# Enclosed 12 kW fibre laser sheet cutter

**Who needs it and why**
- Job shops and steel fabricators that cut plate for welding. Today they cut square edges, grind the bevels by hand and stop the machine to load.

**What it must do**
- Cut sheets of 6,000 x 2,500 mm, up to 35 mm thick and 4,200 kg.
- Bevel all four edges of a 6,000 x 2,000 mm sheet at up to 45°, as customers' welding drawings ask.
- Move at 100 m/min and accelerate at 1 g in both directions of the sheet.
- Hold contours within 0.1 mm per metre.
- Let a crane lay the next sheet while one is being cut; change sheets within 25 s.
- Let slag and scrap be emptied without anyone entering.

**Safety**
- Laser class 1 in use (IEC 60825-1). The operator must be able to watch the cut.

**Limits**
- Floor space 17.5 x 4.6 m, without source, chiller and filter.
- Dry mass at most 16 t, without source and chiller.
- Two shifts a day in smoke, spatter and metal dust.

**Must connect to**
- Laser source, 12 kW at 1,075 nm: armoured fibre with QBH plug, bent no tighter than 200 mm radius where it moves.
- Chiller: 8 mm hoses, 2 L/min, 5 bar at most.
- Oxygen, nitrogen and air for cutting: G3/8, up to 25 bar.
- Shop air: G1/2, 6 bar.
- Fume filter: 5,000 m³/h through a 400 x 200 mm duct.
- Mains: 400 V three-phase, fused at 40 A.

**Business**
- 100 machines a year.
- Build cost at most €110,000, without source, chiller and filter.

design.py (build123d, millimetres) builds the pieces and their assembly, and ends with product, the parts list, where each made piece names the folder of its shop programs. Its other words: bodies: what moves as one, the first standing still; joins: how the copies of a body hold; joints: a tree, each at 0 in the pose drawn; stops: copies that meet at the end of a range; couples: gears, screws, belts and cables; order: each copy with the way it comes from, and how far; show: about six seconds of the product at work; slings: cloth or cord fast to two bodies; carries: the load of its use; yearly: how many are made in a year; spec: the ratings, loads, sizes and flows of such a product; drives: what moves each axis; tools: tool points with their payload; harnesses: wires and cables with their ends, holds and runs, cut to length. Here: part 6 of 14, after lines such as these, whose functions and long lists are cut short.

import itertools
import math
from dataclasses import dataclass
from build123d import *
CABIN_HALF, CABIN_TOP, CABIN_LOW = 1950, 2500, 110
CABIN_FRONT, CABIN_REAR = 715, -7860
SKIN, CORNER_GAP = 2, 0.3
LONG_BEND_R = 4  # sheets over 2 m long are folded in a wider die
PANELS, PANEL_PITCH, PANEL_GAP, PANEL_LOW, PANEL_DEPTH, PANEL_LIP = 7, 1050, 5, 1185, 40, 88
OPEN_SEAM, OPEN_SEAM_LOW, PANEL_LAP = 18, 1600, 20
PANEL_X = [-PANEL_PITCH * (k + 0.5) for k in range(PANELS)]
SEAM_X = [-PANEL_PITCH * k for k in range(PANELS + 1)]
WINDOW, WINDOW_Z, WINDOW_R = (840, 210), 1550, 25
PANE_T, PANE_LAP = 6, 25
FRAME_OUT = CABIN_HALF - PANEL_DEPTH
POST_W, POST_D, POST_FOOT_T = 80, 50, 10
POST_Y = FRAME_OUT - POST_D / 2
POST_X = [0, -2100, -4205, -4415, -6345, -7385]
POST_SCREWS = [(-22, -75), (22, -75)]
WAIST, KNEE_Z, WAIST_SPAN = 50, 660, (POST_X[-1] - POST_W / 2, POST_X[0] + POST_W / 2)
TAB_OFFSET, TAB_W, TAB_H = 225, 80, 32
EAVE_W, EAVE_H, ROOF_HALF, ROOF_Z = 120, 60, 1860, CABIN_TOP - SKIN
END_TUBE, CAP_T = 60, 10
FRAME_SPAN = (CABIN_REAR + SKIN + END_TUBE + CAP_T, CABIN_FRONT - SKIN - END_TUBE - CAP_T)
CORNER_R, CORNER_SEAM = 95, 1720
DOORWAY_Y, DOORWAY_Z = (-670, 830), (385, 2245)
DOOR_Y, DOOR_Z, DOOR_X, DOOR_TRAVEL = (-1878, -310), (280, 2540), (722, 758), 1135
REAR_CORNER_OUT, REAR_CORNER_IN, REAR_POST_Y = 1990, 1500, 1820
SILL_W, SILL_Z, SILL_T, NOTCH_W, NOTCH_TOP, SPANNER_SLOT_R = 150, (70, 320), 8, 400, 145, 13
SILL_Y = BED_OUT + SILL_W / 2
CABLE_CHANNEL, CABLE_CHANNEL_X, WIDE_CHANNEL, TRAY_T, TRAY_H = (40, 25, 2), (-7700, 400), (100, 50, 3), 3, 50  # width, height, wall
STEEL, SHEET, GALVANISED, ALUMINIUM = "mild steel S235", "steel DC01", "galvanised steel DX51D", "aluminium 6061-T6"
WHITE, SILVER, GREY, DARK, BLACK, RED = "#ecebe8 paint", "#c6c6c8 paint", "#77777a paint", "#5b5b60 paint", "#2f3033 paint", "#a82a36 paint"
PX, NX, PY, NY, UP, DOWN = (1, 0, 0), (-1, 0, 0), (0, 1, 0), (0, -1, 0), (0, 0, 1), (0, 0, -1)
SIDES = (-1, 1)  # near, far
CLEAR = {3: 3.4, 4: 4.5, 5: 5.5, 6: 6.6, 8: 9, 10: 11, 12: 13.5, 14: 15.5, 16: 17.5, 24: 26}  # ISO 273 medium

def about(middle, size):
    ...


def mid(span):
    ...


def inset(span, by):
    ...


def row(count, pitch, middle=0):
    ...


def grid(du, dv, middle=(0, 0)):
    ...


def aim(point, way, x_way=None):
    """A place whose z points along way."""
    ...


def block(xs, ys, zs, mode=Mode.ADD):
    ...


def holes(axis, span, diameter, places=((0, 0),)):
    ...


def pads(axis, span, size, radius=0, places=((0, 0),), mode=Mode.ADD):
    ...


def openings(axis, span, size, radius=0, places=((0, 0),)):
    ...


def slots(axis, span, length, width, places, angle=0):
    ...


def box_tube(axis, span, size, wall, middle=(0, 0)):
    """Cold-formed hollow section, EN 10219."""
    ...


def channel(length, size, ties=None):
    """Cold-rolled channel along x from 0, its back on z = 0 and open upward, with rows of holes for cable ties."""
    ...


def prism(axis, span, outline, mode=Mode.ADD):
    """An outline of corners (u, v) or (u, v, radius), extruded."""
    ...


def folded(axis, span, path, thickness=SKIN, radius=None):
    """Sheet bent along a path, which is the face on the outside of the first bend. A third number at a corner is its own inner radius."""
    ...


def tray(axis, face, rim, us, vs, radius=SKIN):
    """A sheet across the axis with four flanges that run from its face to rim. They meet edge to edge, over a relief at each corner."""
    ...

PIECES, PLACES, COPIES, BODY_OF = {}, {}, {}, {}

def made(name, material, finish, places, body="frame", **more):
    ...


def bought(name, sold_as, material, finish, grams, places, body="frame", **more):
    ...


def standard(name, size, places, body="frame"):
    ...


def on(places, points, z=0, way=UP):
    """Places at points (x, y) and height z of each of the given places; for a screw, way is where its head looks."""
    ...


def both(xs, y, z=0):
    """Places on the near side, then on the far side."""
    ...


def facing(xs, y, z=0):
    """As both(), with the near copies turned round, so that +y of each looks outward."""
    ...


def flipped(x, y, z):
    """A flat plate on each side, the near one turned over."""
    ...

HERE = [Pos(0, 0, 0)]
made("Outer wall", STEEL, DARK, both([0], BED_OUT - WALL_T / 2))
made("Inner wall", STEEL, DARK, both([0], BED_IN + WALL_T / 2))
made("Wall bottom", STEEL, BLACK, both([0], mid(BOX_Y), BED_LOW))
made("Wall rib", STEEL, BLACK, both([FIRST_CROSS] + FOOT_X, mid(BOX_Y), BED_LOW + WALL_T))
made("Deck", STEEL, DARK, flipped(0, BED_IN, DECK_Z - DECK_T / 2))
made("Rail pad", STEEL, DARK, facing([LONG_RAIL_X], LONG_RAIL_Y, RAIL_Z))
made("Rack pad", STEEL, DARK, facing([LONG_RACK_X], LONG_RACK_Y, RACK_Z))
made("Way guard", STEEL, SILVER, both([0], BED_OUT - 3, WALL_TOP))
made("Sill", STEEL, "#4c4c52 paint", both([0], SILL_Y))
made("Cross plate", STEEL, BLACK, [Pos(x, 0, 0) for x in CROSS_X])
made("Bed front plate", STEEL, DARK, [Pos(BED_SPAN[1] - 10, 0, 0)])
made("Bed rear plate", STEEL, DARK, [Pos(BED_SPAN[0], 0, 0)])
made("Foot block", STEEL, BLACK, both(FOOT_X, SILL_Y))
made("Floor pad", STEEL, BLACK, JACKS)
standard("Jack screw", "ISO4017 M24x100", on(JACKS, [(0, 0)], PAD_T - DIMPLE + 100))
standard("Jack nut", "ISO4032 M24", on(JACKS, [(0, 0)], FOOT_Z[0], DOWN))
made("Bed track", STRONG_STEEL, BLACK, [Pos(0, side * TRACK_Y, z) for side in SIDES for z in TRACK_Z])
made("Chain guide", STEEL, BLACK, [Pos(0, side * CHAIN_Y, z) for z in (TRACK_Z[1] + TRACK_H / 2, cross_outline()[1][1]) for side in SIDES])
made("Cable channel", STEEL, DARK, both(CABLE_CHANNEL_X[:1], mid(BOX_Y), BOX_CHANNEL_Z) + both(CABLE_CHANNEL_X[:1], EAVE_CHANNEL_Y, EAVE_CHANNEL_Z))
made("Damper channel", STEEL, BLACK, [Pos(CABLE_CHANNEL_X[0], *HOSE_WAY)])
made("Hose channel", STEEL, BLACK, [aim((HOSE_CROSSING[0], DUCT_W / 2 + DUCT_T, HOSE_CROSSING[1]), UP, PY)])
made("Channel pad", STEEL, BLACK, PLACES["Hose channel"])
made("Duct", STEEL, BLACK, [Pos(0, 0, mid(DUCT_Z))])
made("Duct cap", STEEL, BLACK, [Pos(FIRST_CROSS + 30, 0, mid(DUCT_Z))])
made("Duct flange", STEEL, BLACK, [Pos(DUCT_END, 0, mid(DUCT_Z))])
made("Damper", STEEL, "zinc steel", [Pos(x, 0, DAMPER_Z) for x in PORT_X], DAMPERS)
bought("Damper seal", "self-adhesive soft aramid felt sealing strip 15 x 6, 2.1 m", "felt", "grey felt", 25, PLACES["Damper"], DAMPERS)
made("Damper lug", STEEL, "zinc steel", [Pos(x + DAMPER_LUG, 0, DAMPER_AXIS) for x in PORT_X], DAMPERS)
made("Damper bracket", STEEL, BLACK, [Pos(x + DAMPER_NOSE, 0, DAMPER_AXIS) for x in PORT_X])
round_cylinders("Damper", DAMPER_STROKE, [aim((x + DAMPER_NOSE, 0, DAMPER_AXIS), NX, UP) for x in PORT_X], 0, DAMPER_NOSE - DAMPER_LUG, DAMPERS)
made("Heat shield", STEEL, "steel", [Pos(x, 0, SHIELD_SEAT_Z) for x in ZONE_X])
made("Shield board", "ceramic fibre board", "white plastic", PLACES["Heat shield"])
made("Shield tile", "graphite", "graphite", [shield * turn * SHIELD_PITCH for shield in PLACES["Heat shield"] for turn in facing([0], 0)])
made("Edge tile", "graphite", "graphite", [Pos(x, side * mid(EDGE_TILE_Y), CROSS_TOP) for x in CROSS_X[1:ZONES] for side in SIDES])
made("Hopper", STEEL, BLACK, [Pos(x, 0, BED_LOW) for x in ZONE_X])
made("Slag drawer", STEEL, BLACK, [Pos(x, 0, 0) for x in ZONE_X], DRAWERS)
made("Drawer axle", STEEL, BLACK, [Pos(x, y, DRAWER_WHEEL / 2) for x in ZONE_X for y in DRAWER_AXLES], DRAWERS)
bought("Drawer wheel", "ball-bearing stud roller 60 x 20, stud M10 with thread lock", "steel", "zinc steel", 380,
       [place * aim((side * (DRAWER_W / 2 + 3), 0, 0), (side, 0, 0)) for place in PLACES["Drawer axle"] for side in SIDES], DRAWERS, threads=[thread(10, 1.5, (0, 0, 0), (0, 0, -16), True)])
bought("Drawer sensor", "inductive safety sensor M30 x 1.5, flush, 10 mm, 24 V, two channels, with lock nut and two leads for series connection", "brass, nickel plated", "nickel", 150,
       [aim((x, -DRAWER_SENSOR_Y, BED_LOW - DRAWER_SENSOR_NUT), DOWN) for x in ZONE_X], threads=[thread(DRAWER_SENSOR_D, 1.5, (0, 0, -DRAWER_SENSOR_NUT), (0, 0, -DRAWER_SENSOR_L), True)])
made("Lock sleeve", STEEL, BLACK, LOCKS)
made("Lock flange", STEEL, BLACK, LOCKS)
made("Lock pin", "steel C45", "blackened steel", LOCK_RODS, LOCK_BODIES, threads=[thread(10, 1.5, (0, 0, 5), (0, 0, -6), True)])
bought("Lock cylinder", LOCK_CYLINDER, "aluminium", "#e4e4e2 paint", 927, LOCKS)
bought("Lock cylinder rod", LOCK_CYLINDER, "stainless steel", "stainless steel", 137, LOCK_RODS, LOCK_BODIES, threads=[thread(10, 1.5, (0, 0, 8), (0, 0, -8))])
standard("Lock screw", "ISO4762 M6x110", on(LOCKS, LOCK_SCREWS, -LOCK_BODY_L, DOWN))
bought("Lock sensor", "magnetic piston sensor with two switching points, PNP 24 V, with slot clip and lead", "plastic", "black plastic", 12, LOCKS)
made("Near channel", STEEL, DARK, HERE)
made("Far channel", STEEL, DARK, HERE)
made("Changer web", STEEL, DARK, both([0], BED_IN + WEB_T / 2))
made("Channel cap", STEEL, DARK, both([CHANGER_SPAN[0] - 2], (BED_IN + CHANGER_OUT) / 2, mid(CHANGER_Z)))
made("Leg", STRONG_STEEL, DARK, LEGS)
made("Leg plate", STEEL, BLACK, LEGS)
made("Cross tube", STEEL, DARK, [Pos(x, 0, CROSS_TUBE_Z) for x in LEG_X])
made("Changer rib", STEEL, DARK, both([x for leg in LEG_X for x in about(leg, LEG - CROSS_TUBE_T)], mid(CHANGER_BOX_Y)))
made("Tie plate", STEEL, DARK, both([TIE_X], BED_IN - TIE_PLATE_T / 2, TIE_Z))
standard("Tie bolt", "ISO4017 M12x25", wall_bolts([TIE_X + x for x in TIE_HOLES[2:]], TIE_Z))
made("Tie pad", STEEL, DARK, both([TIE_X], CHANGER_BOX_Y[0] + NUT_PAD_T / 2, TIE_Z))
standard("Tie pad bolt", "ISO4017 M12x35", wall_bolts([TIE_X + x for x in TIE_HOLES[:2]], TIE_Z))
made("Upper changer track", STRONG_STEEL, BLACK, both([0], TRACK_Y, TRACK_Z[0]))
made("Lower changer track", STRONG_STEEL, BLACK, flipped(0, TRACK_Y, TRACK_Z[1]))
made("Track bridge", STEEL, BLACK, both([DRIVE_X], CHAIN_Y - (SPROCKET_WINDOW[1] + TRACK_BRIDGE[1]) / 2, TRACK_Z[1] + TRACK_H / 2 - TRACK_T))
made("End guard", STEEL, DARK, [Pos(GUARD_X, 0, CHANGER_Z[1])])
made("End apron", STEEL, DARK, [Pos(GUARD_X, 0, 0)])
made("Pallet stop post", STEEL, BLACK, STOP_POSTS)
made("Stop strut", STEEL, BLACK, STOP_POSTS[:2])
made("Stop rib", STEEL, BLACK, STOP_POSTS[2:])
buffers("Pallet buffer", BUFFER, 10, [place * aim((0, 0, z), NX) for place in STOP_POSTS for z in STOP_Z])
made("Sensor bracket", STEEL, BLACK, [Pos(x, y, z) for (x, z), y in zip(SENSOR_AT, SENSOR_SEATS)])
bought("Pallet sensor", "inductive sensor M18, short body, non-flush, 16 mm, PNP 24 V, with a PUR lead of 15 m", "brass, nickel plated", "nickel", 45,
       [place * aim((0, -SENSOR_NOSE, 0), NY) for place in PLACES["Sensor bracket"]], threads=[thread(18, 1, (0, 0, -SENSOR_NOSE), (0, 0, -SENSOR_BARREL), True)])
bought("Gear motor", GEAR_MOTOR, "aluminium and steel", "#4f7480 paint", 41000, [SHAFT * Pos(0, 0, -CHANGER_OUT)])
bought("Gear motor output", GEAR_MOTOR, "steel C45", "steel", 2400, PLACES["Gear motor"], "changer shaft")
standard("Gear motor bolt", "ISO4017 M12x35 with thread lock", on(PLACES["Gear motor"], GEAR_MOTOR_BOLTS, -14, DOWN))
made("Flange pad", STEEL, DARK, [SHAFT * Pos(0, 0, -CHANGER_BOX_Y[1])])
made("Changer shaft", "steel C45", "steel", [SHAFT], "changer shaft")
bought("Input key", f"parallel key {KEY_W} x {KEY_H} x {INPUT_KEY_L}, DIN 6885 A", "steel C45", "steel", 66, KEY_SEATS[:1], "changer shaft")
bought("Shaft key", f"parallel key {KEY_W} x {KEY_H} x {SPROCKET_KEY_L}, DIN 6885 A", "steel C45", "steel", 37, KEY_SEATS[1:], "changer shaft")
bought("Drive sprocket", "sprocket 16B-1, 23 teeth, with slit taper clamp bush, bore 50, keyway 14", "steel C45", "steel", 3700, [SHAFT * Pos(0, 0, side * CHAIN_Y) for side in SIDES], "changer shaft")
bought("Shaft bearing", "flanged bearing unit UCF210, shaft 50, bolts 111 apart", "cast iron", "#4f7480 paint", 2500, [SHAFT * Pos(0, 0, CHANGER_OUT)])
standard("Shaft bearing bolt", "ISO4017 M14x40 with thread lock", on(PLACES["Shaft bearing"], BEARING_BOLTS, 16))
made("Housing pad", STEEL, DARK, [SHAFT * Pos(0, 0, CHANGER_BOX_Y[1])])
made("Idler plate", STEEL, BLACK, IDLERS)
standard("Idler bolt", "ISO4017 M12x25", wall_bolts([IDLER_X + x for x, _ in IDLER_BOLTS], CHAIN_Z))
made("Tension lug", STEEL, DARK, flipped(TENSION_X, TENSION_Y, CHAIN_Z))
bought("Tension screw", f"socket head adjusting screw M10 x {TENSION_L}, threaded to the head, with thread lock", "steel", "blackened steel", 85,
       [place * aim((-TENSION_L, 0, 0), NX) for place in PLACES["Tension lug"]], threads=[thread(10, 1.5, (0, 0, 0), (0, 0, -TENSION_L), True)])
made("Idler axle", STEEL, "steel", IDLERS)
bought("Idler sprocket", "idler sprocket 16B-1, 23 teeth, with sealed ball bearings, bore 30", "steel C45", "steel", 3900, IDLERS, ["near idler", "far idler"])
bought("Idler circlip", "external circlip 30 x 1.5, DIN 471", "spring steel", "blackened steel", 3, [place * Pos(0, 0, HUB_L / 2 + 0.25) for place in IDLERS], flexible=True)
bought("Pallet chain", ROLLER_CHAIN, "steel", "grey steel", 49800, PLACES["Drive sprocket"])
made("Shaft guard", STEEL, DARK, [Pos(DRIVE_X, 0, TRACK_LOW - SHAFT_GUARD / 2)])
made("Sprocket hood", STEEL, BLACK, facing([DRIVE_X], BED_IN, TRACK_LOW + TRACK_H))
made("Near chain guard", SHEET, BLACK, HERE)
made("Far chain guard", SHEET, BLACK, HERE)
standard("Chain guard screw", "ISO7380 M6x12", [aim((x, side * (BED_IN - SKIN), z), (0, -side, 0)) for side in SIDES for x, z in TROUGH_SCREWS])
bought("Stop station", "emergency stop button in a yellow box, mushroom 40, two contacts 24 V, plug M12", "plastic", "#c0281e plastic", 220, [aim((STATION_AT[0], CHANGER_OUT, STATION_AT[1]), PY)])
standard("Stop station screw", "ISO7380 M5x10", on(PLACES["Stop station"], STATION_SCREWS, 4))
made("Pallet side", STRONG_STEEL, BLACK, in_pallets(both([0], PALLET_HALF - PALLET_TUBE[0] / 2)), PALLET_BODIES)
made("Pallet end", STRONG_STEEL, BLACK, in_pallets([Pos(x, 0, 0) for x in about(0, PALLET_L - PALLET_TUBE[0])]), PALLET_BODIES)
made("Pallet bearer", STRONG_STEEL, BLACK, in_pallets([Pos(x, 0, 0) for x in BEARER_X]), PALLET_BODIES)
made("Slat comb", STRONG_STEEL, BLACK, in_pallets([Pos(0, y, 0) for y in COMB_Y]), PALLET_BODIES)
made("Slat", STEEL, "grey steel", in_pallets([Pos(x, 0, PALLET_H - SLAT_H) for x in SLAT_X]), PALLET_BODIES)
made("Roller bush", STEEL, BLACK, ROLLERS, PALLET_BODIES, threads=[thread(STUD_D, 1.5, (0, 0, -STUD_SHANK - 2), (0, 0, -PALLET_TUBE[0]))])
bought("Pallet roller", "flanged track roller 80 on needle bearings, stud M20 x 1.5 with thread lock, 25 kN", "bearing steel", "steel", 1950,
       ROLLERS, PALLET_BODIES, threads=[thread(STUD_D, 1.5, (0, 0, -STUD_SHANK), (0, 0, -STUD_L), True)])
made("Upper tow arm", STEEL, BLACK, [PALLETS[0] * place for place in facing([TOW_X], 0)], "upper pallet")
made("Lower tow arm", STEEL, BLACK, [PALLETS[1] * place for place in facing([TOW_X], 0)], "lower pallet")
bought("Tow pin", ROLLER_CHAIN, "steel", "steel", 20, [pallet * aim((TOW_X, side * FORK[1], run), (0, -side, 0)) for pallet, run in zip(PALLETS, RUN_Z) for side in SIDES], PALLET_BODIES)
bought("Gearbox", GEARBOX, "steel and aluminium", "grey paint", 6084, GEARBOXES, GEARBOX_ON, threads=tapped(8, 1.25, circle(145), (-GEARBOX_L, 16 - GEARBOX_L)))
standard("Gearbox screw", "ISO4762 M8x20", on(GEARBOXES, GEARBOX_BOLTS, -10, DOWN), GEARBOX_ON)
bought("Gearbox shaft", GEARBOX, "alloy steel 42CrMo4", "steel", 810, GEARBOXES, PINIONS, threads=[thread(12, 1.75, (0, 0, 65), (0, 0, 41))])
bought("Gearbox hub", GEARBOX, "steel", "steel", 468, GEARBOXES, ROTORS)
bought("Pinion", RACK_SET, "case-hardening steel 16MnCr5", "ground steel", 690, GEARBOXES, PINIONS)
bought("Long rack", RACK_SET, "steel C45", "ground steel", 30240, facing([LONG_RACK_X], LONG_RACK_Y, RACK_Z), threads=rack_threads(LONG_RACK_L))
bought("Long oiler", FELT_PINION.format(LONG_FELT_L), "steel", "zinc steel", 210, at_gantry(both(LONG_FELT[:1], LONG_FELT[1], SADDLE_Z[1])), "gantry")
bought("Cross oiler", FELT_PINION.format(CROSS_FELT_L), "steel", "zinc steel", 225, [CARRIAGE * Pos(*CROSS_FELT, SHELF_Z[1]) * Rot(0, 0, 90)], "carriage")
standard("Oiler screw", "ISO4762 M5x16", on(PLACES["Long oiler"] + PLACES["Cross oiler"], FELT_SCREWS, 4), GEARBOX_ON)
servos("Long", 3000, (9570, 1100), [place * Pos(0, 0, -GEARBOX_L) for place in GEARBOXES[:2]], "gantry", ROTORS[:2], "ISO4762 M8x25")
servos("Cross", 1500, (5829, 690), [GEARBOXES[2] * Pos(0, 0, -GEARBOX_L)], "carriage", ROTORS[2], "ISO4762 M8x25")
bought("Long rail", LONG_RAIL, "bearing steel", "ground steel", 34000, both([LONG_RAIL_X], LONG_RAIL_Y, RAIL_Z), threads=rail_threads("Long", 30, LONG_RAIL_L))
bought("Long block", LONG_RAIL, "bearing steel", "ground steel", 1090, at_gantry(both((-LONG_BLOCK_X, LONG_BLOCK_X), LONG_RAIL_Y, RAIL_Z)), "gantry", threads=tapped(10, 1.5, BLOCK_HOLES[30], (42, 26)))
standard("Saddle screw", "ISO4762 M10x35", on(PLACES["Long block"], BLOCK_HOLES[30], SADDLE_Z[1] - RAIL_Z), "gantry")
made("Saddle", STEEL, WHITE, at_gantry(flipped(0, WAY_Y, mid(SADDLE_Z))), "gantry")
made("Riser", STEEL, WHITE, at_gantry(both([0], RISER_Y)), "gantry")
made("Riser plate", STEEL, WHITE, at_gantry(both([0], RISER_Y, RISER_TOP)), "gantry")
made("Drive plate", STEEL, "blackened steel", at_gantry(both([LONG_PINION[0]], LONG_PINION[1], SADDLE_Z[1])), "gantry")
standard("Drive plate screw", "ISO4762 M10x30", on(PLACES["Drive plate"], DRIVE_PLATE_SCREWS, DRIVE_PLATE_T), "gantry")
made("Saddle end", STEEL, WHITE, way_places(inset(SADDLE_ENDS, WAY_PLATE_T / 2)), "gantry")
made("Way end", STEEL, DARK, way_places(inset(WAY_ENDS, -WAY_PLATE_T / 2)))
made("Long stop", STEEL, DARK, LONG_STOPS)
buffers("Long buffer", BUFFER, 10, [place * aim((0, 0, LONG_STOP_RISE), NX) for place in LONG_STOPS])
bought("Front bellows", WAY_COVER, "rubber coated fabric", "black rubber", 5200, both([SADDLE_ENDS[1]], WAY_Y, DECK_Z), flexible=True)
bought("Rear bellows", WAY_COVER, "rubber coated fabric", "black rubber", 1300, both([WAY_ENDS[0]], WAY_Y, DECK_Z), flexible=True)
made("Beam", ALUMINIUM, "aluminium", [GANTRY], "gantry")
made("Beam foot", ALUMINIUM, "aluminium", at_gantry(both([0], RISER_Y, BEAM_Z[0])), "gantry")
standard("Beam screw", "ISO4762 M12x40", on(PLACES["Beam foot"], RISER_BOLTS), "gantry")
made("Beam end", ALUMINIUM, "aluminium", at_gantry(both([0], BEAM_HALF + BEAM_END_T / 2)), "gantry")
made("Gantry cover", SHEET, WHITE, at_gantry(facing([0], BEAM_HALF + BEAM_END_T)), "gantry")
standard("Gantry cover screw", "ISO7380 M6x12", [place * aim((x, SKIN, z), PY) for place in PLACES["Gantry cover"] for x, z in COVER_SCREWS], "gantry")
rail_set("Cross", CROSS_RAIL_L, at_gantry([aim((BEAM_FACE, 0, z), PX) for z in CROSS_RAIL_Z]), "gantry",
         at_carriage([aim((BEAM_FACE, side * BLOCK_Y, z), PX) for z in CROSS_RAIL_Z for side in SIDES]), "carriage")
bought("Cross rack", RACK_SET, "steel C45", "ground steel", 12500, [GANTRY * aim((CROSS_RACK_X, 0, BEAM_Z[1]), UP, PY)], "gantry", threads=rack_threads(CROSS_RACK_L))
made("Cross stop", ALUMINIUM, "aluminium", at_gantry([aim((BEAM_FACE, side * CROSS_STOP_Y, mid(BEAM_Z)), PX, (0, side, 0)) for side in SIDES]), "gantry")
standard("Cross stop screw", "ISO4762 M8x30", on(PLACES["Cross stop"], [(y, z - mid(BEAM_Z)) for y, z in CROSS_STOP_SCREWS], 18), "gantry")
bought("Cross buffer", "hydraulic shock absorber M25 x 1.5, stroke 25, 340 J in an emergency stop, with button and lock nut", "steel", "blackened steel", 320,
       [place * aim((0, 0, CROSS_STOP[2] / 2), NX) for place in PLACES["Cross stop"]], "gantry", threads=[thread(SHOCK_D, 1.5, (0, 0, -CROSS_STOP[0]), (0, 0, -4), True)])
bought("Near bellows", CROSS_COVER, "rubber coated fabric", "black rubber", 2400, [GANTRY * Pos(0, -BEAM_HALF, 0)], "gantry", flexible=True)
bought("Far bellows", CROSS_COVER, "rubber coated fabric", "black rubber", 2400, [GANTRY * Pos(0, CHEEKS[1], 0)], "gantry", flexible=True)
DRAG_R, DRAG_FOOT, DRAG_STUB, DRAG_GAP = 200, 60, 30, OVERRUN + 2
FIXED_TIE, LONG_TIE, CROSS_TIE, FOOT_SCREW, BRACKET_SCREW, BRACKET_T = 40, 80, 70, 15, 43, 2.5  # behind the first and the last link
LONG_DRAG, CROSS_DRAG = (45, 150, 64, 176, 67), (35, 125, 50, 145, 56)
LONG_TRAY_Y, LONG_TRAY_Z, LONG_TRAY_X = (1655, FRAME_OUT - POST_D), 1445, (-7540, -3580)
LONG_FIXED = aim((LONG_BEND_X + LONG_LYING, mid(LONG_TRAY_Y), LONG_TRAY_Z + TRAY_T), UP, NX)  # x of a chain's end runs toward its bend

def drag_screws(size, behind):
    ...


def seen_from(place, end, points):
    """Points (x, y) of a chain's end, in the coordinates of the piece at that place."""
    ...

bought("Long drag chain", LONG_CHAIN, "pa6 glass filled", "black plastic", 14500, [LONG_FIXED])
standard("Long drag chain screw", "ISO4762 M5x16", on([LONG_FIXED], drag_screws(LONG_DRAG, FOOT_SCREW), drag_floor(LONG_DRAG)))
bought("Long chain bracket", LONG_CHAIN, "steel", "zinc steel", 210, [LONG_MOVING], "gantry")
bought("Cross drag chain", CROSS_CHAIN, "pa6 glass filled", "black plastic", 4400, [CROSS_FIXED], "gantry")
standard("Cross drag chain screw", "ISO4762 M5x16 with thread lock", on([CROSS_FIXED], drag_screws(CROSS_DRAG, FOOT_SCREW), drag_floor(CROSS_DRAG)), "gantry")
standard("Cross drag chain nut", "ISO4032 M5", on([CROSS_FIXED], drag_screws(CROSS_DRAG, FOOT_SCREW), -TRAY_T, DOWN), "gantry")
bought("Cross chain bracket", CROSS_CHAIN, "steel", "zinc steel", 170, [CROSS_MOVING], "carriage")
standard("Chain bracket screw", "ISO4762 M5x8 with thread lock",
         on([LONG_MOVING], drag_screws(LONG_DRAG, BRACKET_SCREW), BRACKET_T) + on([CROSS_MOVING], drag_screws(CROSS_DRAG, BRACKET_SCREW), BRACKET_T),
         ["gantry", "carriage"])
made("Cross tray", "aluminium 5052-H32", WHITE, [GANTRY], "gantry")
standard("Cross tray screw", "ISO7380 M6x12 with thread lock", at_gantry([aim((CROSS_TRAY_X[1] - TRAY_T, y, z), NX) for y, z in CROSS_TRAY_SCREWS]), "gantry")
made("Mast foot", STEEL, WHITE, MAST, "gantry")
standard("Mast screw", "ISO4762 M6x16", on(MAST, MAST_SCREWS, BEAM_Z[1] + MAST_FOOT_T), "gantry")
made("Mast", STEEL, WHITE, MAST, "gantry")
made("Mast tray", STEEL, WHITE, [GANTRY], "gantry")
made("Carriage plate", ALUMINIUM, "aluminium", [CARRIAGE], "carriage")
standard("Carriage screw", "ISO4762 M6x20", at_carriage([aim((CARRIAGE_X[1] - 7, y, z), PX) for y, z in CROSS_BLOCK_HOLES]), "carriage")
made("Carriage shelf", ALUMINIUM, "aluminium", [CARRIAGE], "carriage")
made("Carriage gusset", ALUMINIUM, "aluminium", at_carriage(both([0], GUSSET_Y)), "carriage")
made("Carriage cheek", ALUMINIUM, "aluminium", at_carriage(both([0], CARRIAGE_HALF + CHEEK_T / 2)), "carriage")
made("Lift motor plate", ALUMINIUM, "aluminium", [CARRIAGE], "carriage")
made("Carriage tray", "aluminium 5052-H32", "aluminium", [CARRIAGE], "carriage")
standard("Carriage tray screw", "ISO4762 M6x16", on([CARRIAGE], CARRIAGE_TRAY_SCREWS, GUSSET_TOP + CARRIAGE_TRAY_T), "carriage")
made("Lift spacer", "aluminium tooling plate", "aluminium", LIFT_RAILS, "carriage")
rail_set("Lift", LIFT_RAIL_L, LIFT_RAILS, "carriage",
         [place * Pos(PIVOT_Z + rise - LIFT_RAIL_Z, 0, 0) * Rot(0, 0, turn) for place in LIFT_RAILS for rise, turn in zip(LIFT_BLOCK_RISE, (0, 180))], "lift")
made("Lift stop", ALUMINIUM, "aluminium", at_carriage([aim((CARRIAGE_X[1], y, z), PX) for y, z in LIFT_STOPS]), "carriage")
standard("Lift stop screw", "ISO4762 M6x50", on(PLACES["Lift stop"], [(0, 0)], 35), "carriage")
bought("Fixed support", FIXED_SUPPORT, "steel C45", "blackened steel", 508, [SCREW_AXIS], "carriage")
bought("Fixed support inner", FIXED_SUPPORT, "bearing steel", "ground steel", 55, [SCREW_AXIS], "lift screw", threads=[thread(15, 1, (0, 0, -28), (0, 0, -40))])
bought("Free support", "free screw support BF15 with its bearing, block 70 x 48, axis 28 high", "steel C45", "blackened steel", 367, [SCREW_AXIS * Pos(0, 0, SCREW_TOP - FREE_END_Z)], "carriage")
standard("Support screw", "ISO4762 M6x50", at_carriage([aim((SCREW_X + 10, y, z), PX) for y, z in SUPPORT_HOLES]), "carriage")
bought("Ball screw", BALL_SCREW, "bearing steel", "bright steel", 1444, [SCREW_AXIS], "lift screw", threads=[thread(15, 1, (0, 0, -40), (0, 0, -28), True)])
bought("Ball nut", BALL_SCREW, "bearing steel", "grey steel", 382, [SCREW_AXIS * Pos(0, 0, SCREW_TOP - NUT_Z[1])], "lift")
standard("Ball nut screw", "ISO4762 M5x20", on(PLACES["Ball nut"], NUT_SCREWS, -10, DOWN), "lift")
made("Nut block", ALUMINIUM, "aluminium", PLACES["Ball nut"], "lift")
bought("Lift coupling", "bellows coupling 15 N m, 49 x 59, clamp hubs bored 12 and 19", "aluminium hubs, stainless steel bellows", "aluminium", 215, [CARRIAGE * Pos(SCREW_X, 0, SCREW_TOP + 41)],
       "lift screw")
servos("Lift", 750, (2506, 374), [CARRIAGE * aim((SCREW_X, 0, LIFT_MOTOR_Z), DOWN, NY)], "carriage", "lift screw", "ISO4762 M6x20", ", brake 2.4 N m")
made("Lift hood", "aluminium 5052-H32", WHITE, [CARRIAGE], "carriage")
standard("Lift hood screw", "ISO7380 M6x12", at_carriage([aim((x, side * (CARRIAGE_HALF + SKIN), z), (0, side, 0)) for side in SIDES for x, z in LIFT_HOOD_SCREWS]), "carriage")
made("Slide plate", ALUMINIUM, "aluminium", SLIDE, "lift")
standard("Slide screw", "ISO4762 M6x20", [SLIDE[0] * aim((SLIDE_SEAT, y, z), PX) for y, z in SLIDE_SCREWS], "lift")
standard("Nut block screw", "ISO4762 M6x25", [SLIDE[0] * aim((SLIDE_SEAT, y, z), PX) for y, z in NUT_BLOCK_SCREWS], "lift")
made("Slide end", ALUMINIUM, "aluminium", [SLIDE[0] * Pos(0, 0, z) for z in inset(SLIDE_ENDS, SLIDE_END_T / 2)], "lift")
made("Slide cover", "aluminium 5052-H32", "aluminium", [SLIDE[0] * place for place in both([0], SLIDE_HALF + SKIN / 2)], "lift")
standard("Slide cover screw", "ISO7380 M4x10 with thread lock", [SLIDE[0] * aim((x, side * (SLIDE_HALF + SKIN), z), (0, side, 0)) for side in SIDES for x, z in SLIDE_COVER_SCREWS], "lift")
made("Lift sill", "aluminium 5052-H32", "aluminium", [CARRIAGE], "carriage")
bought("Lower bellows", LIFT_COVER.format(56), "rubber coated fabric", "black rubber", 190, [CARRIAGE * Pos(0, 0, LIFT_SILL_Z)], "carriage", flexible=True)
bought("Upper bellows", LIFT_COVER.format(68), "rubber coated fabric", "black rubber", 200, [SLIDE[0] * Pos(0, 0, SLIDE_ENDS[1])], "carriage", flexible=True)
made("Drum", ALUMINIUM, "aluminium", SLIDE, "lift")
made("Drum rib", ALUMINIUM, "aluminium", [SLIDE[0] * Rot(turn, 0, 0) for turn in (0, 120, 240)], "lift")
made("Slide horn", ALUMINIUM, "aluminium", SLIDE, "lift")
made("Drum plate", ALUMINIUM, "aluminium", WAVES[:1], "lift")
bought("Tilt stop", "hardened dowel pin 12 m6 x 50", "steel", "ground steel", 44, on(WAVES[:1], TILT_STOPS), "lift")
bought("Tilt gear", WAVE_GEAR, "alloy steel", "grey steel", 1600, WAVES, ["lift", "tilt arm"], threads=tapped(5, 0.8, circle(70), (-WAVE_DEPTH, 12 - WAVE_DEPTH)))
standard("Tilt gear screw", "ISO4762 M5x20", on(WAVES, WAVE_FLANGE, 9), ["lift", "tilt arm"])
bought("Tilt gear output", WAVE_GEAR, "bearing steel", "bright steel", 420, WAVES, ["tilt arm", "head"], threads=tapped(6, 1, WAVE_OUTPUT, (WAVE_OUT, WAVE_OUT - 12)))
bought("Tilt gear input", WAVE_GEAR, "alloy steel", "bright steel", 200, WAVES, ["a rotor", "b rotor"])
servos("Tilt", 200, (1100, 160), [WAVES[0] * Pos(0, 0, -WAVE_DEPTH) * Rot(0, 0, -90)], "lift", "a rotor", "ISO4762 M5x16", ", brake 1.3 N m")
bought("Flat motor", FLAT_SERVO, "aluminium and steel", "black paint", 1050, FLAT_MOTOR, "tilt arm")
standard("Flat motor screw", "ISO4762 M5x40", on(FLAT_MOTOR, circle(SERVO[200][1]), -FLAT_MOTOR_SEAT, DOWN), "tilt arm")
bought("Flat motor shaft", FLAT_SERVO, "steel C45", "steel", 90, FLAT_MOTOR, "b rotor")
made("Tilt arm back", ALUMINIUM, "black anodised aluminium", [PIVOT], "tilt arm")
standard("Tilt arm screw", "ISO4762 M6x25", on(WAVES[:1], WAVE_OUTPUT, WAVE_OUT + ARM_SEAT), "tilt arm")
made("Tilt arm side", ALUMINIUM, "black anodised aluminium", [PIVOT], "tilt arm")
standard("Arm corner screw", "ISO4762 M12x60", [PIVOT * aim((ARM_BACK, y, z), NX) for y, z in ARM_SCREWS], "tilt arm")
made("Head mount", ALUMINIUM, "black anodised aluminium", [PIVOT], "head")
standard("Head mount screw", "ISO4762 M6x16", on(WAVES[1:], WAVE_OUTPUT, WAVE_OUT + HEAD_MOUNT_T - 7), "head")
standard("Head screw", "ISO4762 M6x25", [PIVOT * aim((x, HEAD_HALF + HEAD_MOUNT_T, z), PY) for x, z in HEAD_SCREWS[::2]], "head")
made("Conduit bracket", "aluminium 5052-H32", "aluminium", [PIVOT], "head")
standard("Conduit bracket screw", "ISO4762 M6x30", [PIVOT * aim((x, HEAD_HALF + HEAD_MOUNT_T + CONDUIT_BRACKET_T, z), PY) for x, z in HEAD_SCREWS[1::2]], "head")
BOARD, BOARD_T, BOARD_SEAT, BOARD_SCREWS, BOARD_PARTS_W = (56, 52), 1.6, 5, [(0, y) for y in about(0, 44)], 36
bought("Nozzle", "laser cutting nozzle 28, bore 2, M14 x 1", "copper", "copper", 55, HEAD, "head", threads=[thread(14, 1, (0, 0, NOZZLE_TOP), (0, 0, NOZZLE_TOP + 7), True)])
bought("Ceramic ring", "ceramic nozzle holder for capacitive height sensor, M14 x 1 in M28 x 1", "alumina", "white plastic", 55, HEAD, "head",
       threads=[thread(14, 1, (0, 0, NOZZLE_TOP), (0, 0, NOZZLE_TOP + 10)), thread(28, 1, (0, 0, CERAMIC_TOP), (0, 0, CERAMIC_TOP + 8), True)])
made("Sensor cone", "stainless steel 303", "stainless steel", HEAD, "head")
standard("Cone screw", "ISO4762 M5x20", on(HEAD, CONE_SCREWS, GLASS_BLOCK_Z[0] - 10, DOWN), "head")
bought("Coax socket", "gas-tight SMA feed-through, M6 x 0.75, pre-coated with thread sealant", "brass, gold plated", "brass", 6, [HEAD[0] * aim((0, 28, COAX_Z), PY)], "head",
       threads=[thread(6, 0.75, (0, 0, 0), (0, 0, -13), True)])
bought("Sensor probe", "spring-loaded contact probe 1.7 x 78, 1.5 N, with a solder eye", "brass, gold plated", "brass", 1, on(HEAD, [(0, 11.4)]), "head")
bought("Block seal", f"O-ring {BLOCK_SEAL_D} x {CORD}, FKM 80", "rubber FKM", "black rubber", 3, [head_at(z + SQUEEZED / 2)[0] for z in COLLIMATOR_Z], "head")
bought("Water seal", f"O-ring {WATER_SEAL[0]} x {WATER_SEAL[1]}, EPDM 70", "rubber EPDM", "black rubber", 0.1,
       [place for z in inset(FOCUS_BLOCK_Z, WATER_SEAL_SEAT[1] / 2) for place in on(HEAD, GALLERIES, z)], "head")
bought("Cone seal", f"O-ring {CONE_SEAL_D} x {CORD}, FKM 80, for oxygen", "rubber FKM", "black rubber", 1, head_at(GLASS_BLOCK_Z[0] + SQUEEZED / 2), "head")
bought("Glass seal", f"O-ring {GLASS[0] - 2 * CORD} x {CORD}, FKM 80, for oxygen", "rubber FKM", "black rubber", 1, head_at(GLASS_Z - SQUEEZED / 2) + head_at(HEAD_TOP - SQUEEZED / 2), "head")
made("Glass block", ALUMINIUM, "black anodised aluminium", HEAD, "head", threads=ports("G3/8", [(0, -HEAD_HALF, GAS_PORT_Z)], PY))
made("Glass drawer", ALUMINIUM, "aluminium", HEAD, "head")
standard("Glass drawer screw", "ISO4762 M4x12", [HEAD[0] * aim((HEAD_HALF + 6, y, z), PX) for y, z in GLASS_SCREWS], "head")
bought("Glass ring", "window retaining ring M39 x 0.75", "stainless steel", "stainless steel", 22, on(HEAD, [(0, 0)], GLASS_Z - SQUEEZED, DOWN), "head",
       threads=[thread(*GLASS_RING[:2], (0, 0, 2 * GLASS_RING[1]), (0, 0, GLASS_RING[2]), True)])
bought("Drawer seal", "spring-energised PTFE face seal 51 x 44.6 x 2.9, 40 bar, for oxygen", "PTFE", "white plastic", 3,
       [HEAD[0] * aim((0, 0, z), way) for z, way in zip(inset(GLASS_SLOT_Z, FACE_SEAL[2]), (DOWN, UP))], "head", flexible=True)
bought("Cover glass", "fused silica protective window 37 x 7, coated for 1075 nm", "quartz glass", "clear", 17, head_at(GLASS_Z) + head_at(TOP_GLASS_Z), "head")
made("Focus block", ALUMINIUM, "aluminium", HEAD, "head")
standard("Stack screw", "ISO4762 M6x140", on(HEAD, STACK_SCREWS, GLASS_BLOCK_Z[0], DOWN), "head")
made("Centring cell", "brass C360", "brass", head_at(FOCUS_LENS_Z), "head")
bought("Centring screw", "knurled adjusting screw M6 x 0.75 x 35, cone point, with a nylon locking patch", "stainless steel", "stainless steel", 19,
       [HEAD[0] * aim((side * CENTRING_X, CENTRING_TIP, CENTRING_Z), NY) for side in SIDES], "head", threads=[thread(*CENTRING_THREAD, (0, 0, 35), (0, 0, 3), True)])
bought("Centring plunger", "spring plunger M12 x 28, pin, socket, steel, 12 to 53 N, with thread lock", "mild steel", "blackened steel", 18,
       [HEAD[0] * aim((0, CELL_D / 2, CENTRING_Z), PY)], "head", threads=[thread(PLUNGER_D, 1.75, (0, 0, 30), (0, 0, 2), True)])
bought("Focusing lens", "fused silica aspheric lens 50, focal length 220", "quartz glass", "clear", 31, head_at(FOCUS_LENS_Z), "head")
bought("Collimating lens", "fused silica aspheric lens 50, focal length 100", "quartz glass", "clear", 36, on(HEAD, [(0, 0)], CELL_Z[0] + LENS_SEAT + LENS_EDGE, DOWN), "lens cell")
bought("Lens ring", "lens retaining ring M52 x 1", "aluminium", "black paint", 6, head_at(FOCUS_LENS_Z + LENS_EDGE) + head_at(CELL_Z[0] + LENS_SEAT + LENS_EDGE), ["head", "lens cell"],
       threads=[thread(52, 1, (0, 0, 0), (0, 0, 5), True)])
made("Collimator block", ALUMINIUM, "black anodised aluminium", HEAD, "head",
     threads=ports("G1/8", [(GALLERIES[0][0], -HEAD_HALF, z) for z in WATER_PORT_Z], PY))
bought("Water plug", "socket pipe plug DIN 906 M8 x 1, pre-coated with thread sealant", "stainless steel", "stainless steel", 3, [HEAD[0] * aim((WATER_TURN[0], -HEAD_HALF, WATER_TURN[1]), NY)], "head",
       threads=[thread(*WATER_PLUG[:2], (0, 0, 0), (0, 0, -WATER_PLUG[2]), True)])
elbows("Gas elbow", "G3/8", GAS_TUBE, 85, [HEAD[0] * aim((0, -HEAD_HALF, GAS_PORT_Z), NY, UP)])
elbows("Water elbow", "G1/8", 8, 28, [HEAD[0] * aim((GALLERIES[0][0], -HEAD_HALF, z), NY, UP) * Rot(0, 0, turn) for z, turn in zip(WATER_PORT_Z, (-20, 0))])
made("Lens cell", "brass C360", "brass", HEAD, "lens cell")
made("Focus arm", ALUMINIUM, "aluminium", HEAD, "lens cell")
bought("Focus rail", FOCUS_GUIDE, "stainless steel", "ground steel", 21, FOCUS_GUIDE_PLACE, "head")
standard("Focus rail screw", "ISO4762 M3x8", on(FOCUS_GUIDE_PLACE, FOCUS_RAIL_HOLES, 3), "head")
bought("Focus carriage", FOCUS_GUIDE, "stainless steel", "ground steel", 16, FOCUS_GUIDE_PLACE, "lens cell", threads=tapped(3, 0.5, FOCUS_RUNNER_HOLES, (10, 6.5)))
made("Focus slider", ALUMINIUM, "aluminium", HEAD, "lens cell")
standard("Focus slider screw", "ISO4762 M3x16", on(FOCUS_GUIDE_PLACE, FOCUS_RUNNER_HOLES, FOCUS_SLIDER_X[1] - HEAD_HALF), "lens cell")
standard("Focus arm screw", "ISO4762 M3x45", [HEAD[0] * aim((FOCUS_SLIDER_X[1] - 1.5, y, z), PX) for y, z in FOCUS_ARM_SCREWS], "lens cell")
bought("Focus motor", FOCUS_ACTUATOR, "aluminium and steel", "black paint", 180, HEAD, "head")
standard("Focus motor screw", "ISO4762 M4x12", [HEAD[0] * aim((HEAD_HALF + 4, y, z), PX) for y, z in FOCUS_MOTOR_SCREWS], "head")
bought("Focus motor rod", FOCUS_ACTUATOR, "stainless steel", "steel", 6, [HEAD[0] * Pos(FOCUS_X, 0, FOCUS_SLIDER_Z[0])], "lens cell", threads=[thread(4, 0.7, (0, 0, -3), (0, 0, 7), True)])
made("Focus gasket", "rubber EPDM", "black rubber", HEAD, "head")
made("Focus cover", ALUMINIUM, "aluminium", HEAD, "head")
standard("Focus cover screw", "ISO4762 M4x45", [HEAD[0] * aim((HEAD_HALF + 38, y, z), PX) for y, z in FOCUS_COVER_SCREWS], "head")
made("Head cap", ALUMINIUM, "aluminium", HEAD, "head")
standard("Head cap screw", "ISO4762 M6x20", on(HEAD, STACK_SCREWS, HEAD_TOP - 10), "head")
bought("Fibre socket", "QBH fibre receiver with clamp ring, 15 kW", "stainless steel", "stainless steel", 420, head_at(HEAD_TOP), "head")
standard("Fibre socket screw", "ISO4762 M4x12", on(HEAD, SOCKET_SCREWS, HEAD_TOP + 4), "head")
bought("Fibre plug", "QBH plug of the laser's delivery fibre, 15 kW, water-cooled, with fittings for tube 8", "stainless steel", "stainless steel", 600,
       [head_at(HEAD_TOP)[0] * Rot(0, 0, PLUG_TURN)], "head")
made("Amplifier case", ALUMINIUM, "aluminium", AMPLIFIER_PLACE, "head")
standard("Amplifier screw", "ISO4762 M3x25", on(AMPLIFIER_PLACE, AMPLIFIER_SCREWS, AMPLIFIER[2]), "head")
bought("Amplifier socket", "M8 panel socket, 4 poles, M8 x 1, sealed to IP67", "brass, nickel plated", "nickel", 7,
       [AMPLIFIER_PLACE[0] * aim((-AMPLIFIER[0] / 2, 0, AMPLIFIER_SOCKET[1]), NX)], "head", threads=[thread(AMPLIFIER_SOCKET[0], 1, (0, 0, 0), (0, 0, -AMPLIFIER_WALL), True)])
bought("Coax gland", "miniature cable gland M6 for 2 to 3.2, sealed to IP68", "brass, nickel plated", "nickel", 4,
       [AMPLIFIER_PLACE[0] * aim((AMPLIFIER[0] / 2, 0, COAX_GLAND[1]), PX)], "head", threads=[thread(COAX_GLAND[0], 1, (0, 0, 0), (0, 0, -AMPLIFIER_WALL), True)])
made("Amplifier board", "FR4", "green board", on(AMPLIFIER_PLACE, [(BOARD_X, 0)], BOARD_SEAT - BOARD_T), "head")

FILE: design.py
standard("Board screw", "ISO4762 M3x8", on(PLACES["Amplifier board"], BOARD_SCREWS, 0, DOWN), "head")


# ======== Cabin sides: two welded frames, bolted onto the sills

WAIST_Z, EAVE_Y, EAVE_Z = (PANEL_LOW - WAIST, PANEL_LOW), FRAME_OUT - EAVE_W / 2, ROOF_Z - EAVE_H / 2
EAVE_LOW, EAVE_IN, ROOF_SCREW_Y, ROOF_SCREW_IN, ROOF_GAP = ROOF_Z - EAVE_H, FRAME_OUT - EAVE_W, 1820, 100, 1
PANEL_SPAN, PANEL_SCREW_X = about(0, PANEL_PITCH - PANEL_GAP), about(0, PANEL_PITCH - 2 * ROOF_SCREW_IN)
FRONT_TUBE, REAR_TUBE = (CABIN_FRONT - SKIN - END_TUBE, CABIN_FRONT - SKIN), (CABIN_REAR + SKIN, CABIN_REAR + SKIN + END_TUBE)
FRONT_ROOF, REAR_ROOF = (0, FRONT_TUBE[0]), (REAR_TUBE[1], SEAM_X[-1])
ROOF_SCREWS = [(x, ROOF_SCREW_Y) for span in (FRONT_ROOF, REAR_ROOF) for x in inset(span, ROOF_SCREW_IN)]
LAMP_L, LAMP_X = 1040, SEAM_X[2:6:3]
LAMP_SCREWS = [(x, 0) for x in about(0, LAMP_L - 20)]
TAB_X, TAB_SCREW_Z, TAB_T = [x + dx for x in PANEL_X for dx in (TAB_OFFSET, -TAB_OFFSET)], WAIST_Z[0] - TAB_H + 12, 6
END_BOLT_Z = (180, 280, EAVE_Z)
FEED_Y, FEED_Z = FRAME_OUT - POST_D - WIDE_CHANNEL[0] / 2, 1000


def make_post_foot():
    with BuildPart() as foot:
        block(about(0, POST_W), (-105, POST_D / 2), (0, POST_FOOT_T))
        holes("Z", (0, POST_FOOT_T), CLEAR[8], POST_SCREWS)
    return foot.part
made("Post foot", STEEL, GREY, facing(POST_X, POST_Y, SILL_Z[1]))
standard("Post screw", "ISO4762 M8x20", on(PLACES["Post foot"], POST_SCREWS, POST_FOOT_T))


def make_lower_post():
    with BuildPart() as post:
        box_tube("Z", (SILL_Z[1] + POST_FOOT_T, WAIST_Z[0]), (POST_W, POST_D), 4)
    return post.part
made("Lower post", STEEL, GREY, both(POST_X, POST_Y))


def knee_rail(posts):
    """It ends at the doubled post."""
    with BuildPart() as rail:
        box_tube("X", inset((posts[-1], posts[0]), -POST_W / 2), (30, 40), 2)
    return rail.part


KNEE_RAILS = both([0], FRAME_OUT - POST_D - 15, KNEE_Z)


def make_knee_rail():
    return knee_rail(POST_X[:3])
made("Knee rail", STEEL, GREY, KNEE_RAILS)


def make_rear_knee_rail():
    return knee_rail(POST_X[3:])
made("Rear knee rail", STEEL, GREY, KNEE_RAILS)


def make_waist_rail():
    with BuildPart() as rail:
        box_tube("X", WAIST_SPAN, (WAIST, WAIST), 3)
        holes("Z", (0, WAIST), 6, [(x, 0) for x in PANEL_X])
    return rail.part
made("Waist rail", STEEL, GREY, both([0], POST_Y, mid(WAIST_Z)))


def make_panel_strip():
    """Its tabs hang below the waist rail, tapped for the lower panels."""
    through = about(0, TAB_T)
    with BuildPart() as strip:
        block((SEAM_X[-1] + POST_W / 2, -POST_W / 2), through, (WAIST_Z[0], WAIST_Z[1] - 10))
        pads("Y", through, (TAB_W, 2 * TAB_H), 4, [(x, WAIST_Z[0]) for x in TAB_X])
        holes("Y", through, 6, [(x, TAB_SCREW_Z) for x in TAB_X])
    return strip.part
made("Panel strip", STEEL, GREY, both([0], FRAME_OUT + TAB_T / 2))


def make_upper_post():
    with BuildPart() as post:
        box_tube("Z", (PANEL_LOW, EAVE_LOW), (POST_W, POST_D), 4)
    return post.part
made("Upper post", STEEL, GREY, both(SEAM_X, POST_Y))


def make_eave_rail():  # drilled through for either hand
    through = about(0, EAVE_H)
    with BuildPart() as rail:
        box_tube("X", FRAME_SPAN, (EAVE_W, EAVE_H), 4)
        holes("Z", through, 6, [(x, y - EAVE_Y) for x, y in ROOF_SCREWS] + [(x + dx, POST_Y - EAVE_Y) for x in PANEL_X for dx in PANEL_SCREW_X])
        holes("Z", through, 5, [(x + dx, ROOF_SCREW_Y - EAVE_Y) for x in LAMP_X for dx, _ in LAMP_SCREWS])
    return rail.part
made("Eave rail", STEEL, GREY, flipped(0, EAVE_Y, EAVE_Z))


def end_cap(ys, zs, hole, places):
    with BuildPart() as cap:
        pads("X", about(0, CAP_T), (ys[1] - ys[0], zs[1] - zs[0]), 8, [(mid(ys), mid(zs))])
        holes("X", about(0, CAP_T), hole, places)
    return cap.part
FRONT_CAPS, REAR_CAPS = facing([FRAME_SPAN[1] + CAP_T / 2], 0), facing([FRAME_SPAN[0] - CAP_T / 2], 0)


def make_sill_ear():
    return end_cap((CORNER_SEAM - 30, FRAME_OUT - 4), (NOTCH_TOP, SILL_Z[1] - 4), CLEAR[8], [(CORNER_SEAM, z) for z in END_BOLT_Z[:2]])
made("Sill ear", STEEL, DARK, FRONT_CAPS)


def make_eave_ear():
    return end_cap((CORNER_SEAM - 30, FRAME_OUT - 2), about(EAVE_Z, EAVE_H - 4), CLEAR[8], [(CORNER_SEAM, EAVE_Z)])
made("Eave ear", STEEL, GREY, FRONT_CAPS)


def make_sill_cap():
    return end_cap(about(SILL_Y, SILL_W - 8), (NOTCH_TOP, SILL_Z[1] - 4), 10, [(REAR_POST_Y, z) for z in END_BOLT_Z[:2]])
made("Sill cap", STEEL, DARK, REAR_CAPS)


def make_eave_cap():
    return end_cap(about(EAVE_Y, EAVE_W - 4), about(EAVE_Z, EAVE_H - 4), 10, [(REAR_POST_Y, EAVE_Z)])
made("Eave cap", STEEL, GREY, REAR_CAPS)


def make_long_tray():
    """The long drag chain lies in the rear one; the front one is turned over, and the chain's upper run glides on it."""
    inner, outer = about(0, LONG_TRAY_Y[1] - LONG_TRAY_Y[0])
    with BuildPart() as trough:
        folded("X", LONG_TRAY_X, [(inner, TRAY_H), (inner, 0), (outer, 0), (outer, TRAY_H)], TRAY_T, LONG_BEND_R + 1)
        holes("Z", (0, TRAY_T), 5, seen_from(PLACES["Long tray"][0], LONG_FIXED, drag_screws(LONG_DRAG, FOOT_SCREW)))
    return trough.part
made("Long tray", STEEL, GREY, [Pos(0, mid(LONG_TRAY_Y), LONG_TRAY_Z), Pos(POST_W / 2 - LONG_TRAY_X[1], mid(LONG_TRAY_Y), LONG_TRAY_Z + 2 * DRAG_R) * Rot(180, 0, 0)])


def make_feed_channel():
    """Takes the gantry's lines from the rear wall to the long drag chain's fixed end."""
    return channel(LONG_TRAY_X[1] - LONG_TRAY_X[0], WIDE_CHANNEL)
made("Feed channel", STEEL, GREY, [Pos(LONG_TRAY_X[0], FEED_Y, FEED_Z)])


# ---- Side panels and windows: z of a window runs inward from the back of the skin

def window_pane(size):
    with BuildPart() as pane:
        pads("Z", (0, PANE_T), [side + 2 * PANE_LAP for side in size], 10)
    return pane.part


def panes(name, size, finish, places, body="frame"):
    """Bonded to the back of the skin with glazing sealant."""
    width, height = (side + 2 * PANE_LAP for side in size)
    bought(name, f"laser-protective filter glass {width} x {height} x {PANE_T}, laminated, OD 6 at 1075 nm", "glass", finish, round(width * height * PANE_T * 0.0025), places, body)


PANEL_PLACES = facing(PANEL_X, 0)
PANEL_TOP_SCREWS, PANEL_LOW_SCREWS = [(x, POST_Y) for x in PANEL_SCREW_X], [(0, POST_Y)]


def side_tray(span, low, top, back):
    tray("Y", CABIN_HALF, back + 2 * SKIN, span, (low, top))


def make_side_panel():
    """Above a relief slit its side flanges are set in, which opens the seams."""
    lip, low_lip, narrow = CABIN_HALF - PANEL_LIP, (PANEL_LOW, PANEL_LOW + SKIN), about(0, PANEL_PITCH - OPEN_SEAM)
    slit = about(OPEN_SEAM_LOW, 2 * SKIN)
    with BuildPart() as panel:
        block(inset(narrow, 3 * SKIN), (CABIN_HALF - SKIN, CABIN_HALF), slit)
        for span, height in ((PANEL_SPAN, (PANEL_LOW, slit[0])), (narrow, (slit[1], CABIN_TOP))):
            with BuildPart():
                folded("X", inset(span, 2 * SKIN), [(lip, PANEL_LOW), (CABIN_HALF, PANEL_LOW), (CABIN_HALF, CABIN_TOP), (lip, CABIN_TOP)])
                side_tray(span, PANEL_LOW, CABIN_TOP, FRAME_OUT)
                block(span, (lip, CABIN_HALF), height, Mode.INTERSECT)
        openings("Y", (CABIN_HALF - SKIN, CABIN_HALF), WINDOW, WINDOW_R, [(0, WINDOW_Z)])
        openings("Z", low_lip, (POST_W + 8, POST_D + 4), 0, [(x, POST_Y) for x in about(0, PANEL_PITCH)])
        holes("Z", low_lip, CLEAR[6], PANEL_LOW_SCREWS)
        holes("Z", (ROOF_Z, CABIN_TOP), CLEAR[6], PANEL_TOP_SCREWS)
    return panel.part
made("Side panel", SHEET, WHITE, PANEL_PLACES)
standard("Panel screw", "ISO7380 M6x12", on(PANEL_PLACES, PANEL_LOW_SCREWS, PANEL_LOW + SKIN))


def make_side_pane():
    return window_pane(WINDOW)
panes("Side pane", WINDOW, "#55281a clear", [place * aim((0, CABIN_HALF - SKIN, WINDOW_Z), NY) for place in PANEL_PLACES])


def make_lower_panel():
    """Far side only: the near side stands open down to the sill, and takes seven more on its tabs before the beam is used."""
    low, top, lip = SILL_Z[1] + 5, WAIST_Z[0] + 5, FRAME_OUT + TAB_T
    with BuildPart() as panel:
        folded("X", inset(PANEL_SPAN, 2 * SKIN), [(FRAME_OUT, low), (CABIN_HALF, low), (CABIN_HALF, top), (lip, top), (lip, WAIST_Z[0] - TAB_H)])
        side_tray(PANEL_SPAN, low, top, lip)
        folded("Z", inset((low, top), 3 * SKIN), [(PANEL_SPAN[1] - SKIN, lip + 2 * SKIN), (PANEL_SPAN[1] - SKIN, FRAME_OUT + SKIN), (PANEL_SPAN[1] + PANEL_LAP, FRAME_OUT + SKIN)])  # shuts the seam from behind
        for span, d in (((lip, lip + SKIN), CLEAR[6]), ((CABIN_HALF - SKIN, CABIN_HALF), 14)):  # each screw goes in through the face
            holes("Y", span, d, [(side * TAB_OFFSET, TAB_SCREW_Z) for side in SIDES])
    return panel.part
made("Lower panel", SHEET, WHITE, PANEL_PLACES[PANELS:])
standard("Lower panel screw", "ISO7380 M6x12", [aim((x, FRAME_OUT + TAB_T + SKIN, TAB_SCREW_Z), PY) for x in TAB_X])


# ---- Roof

def roof_cassette(span, top=CABIN_TOP, half=ROOF_HALF, screw_y=ROOF_SCREW_Y):
    """Its top laps onto the eave rails; two lipped flanges carry it across."""
    back, front = inset(span, ROOF_GAP / 2)
    with BuildPart() as cassette:
        folded("Y", inset((-EAVE_IN, EAVE_IN), 2), [(back + 25, EAVE_LOW), (back, EAVE_LOW), (back, top), (front, top), (front, EAVE_LOW), (front - 25, EAVE_LOW)], radius=LONG_BEND_R)
        block(inset((back, front), LONG_BEND_R + SKIN), (-half, half), (top - SKIN, top))
        holes("Z", (top - SKIN, top), CLEAR[6], [(x, side * screw_y) for x in inset(span, ROOF_SCREW_IN) for side in SIDES])
    return cassette.part


def make_roof_cassette():
    """Laps over the side panels' top lips, so that no light gets out, and shares their screws."""
    return roof_cassette(about(0, PANEL_PITCH), CABIN_TOP + SKIN, FRAME_OUT, POST_Y)
made("Roof cassette", SHEET, WHITE, [Pos(x, 0, 0) for x in PANEL_X])


def make_front_roof_cassette():
    with BuildPart() as cassette:
        add(roof_cassette(FRONT_ROOF))
        for top, width in ((ROOF_Z, 70), (CABIN_TOP, 2 * (LONG_BEND_R + SKIN))):  # room for the eave ears
            openings("Z", (EAVE_LOW, top), (width, 210), 0, [(FRONT_ROOF[1] - ROOF_GAP / 2, side * EAVE_IN) for side in SIDES])
    return cassette.part
made("Front roof cassette", SHEET, WHITE, HERE)


def make_rear_roof_cassette():
    return roof_cassette(REAR_ROOF)
made("Rear roof cassette", SHEET, WHITE, HERE)
standard("Roof screw", "ISO7380 M6x12", on(PANEL_PLACES, PANEL_TOP_SCREWS, CABIN_TOP + SKIN) + [Pos(x, side * y, CABIN_TOP) for side in SIDES for x, y in ROOF_SCREWS])


def make_lamp():
    with BuildPart() as lamp:
        pads("Z", (0, 3), (LAMP_L, 40), 5)
        prism("X", about(0, LAMP_L - 40), [(-20, 3), (20, 3), (20, 32, 16), (-20, 32, 16)])
        slots("Z", (0, 3), 10, CLEAR[5], LAMP_SCREWS)
    return lamp.part
bought("Lamp", "LED machine light bar 1040, 24 V 24 W, IP67", "aluminium and polycarbonate", "white plastic", 900, on(both(LAMP_X, ROOF_SCREW_Y), [(0, 0)], EAVE_LOW, DOWN))
standard("Lamp screw", "ISO7380 M5x10", on(PLACES["Lamp"], LAMP_SCREWS, 3))


# ======== Front wall: a tube frame with its skins, corner housings and console welded on

END_SIZE, END_WALL_T, TAPPED_WALL_T, SEAM = (END_TUBE, END_TUBE), 4, 6, 2
FRONT_SKIN, REAR_SKIN = (CABIN_FRONT - SKIN, CABIN_FRONT), (CABIN_REAR, CABIN_REAR + SKIN)
FRONT_INNER, FRONT_SEAM, END_TOP = CORNER_SEAM - END_TUBE / 2, DOORWAY_Y[0] - END_TUBE / 2, CABIN_TOP - 30
DOOR_RAIL_L, DOOR_RAIL_Y = 2160, mid(DOOR_Y) + DOOR_TRAVEL / 2
DOOR_GUIDE_Y, DOOR_GUIDE_W, DOOR_GUIDE_T = -680, 60, 4
SWITCH_Z, SWITCH, SWITCH_SCREWS = 2100, (40, 120, 40), [(0, y) for y in about(0, 136)]
SWITCH_PLACE = aim((FRONT_TUBE[1] - 25, DOORWAY_Y[1], SWITCH_Z), NY)
CONSOLE_BOX_X, CONSOLE_BOX_Y, CONSOLE_BOX_Z, CONSOLE_CHANNEL_Y = 615, (900, 1680), (395, 2300), 1650
HATCH, HATCH_AT, HATCH_T, HATCH_LAP = (550, 480), (1360, 660), 10, 15
BUTTON_HOLE, BUTTON_NOTCH = 22.3, (3.2, 3.6)  # IEC 60947-5-1
CONSOLE_BUTTONS, CONSOLE_STOP = [(y, 1240) for y in row(6, 80, 1420)] + [(1360, 980)], (1110, 1240)
CABIN_STOP = (960, 1240)  # inside, beside the doorway
REAR_BUTTONS = grid(130, 80, (-7655, 1550))
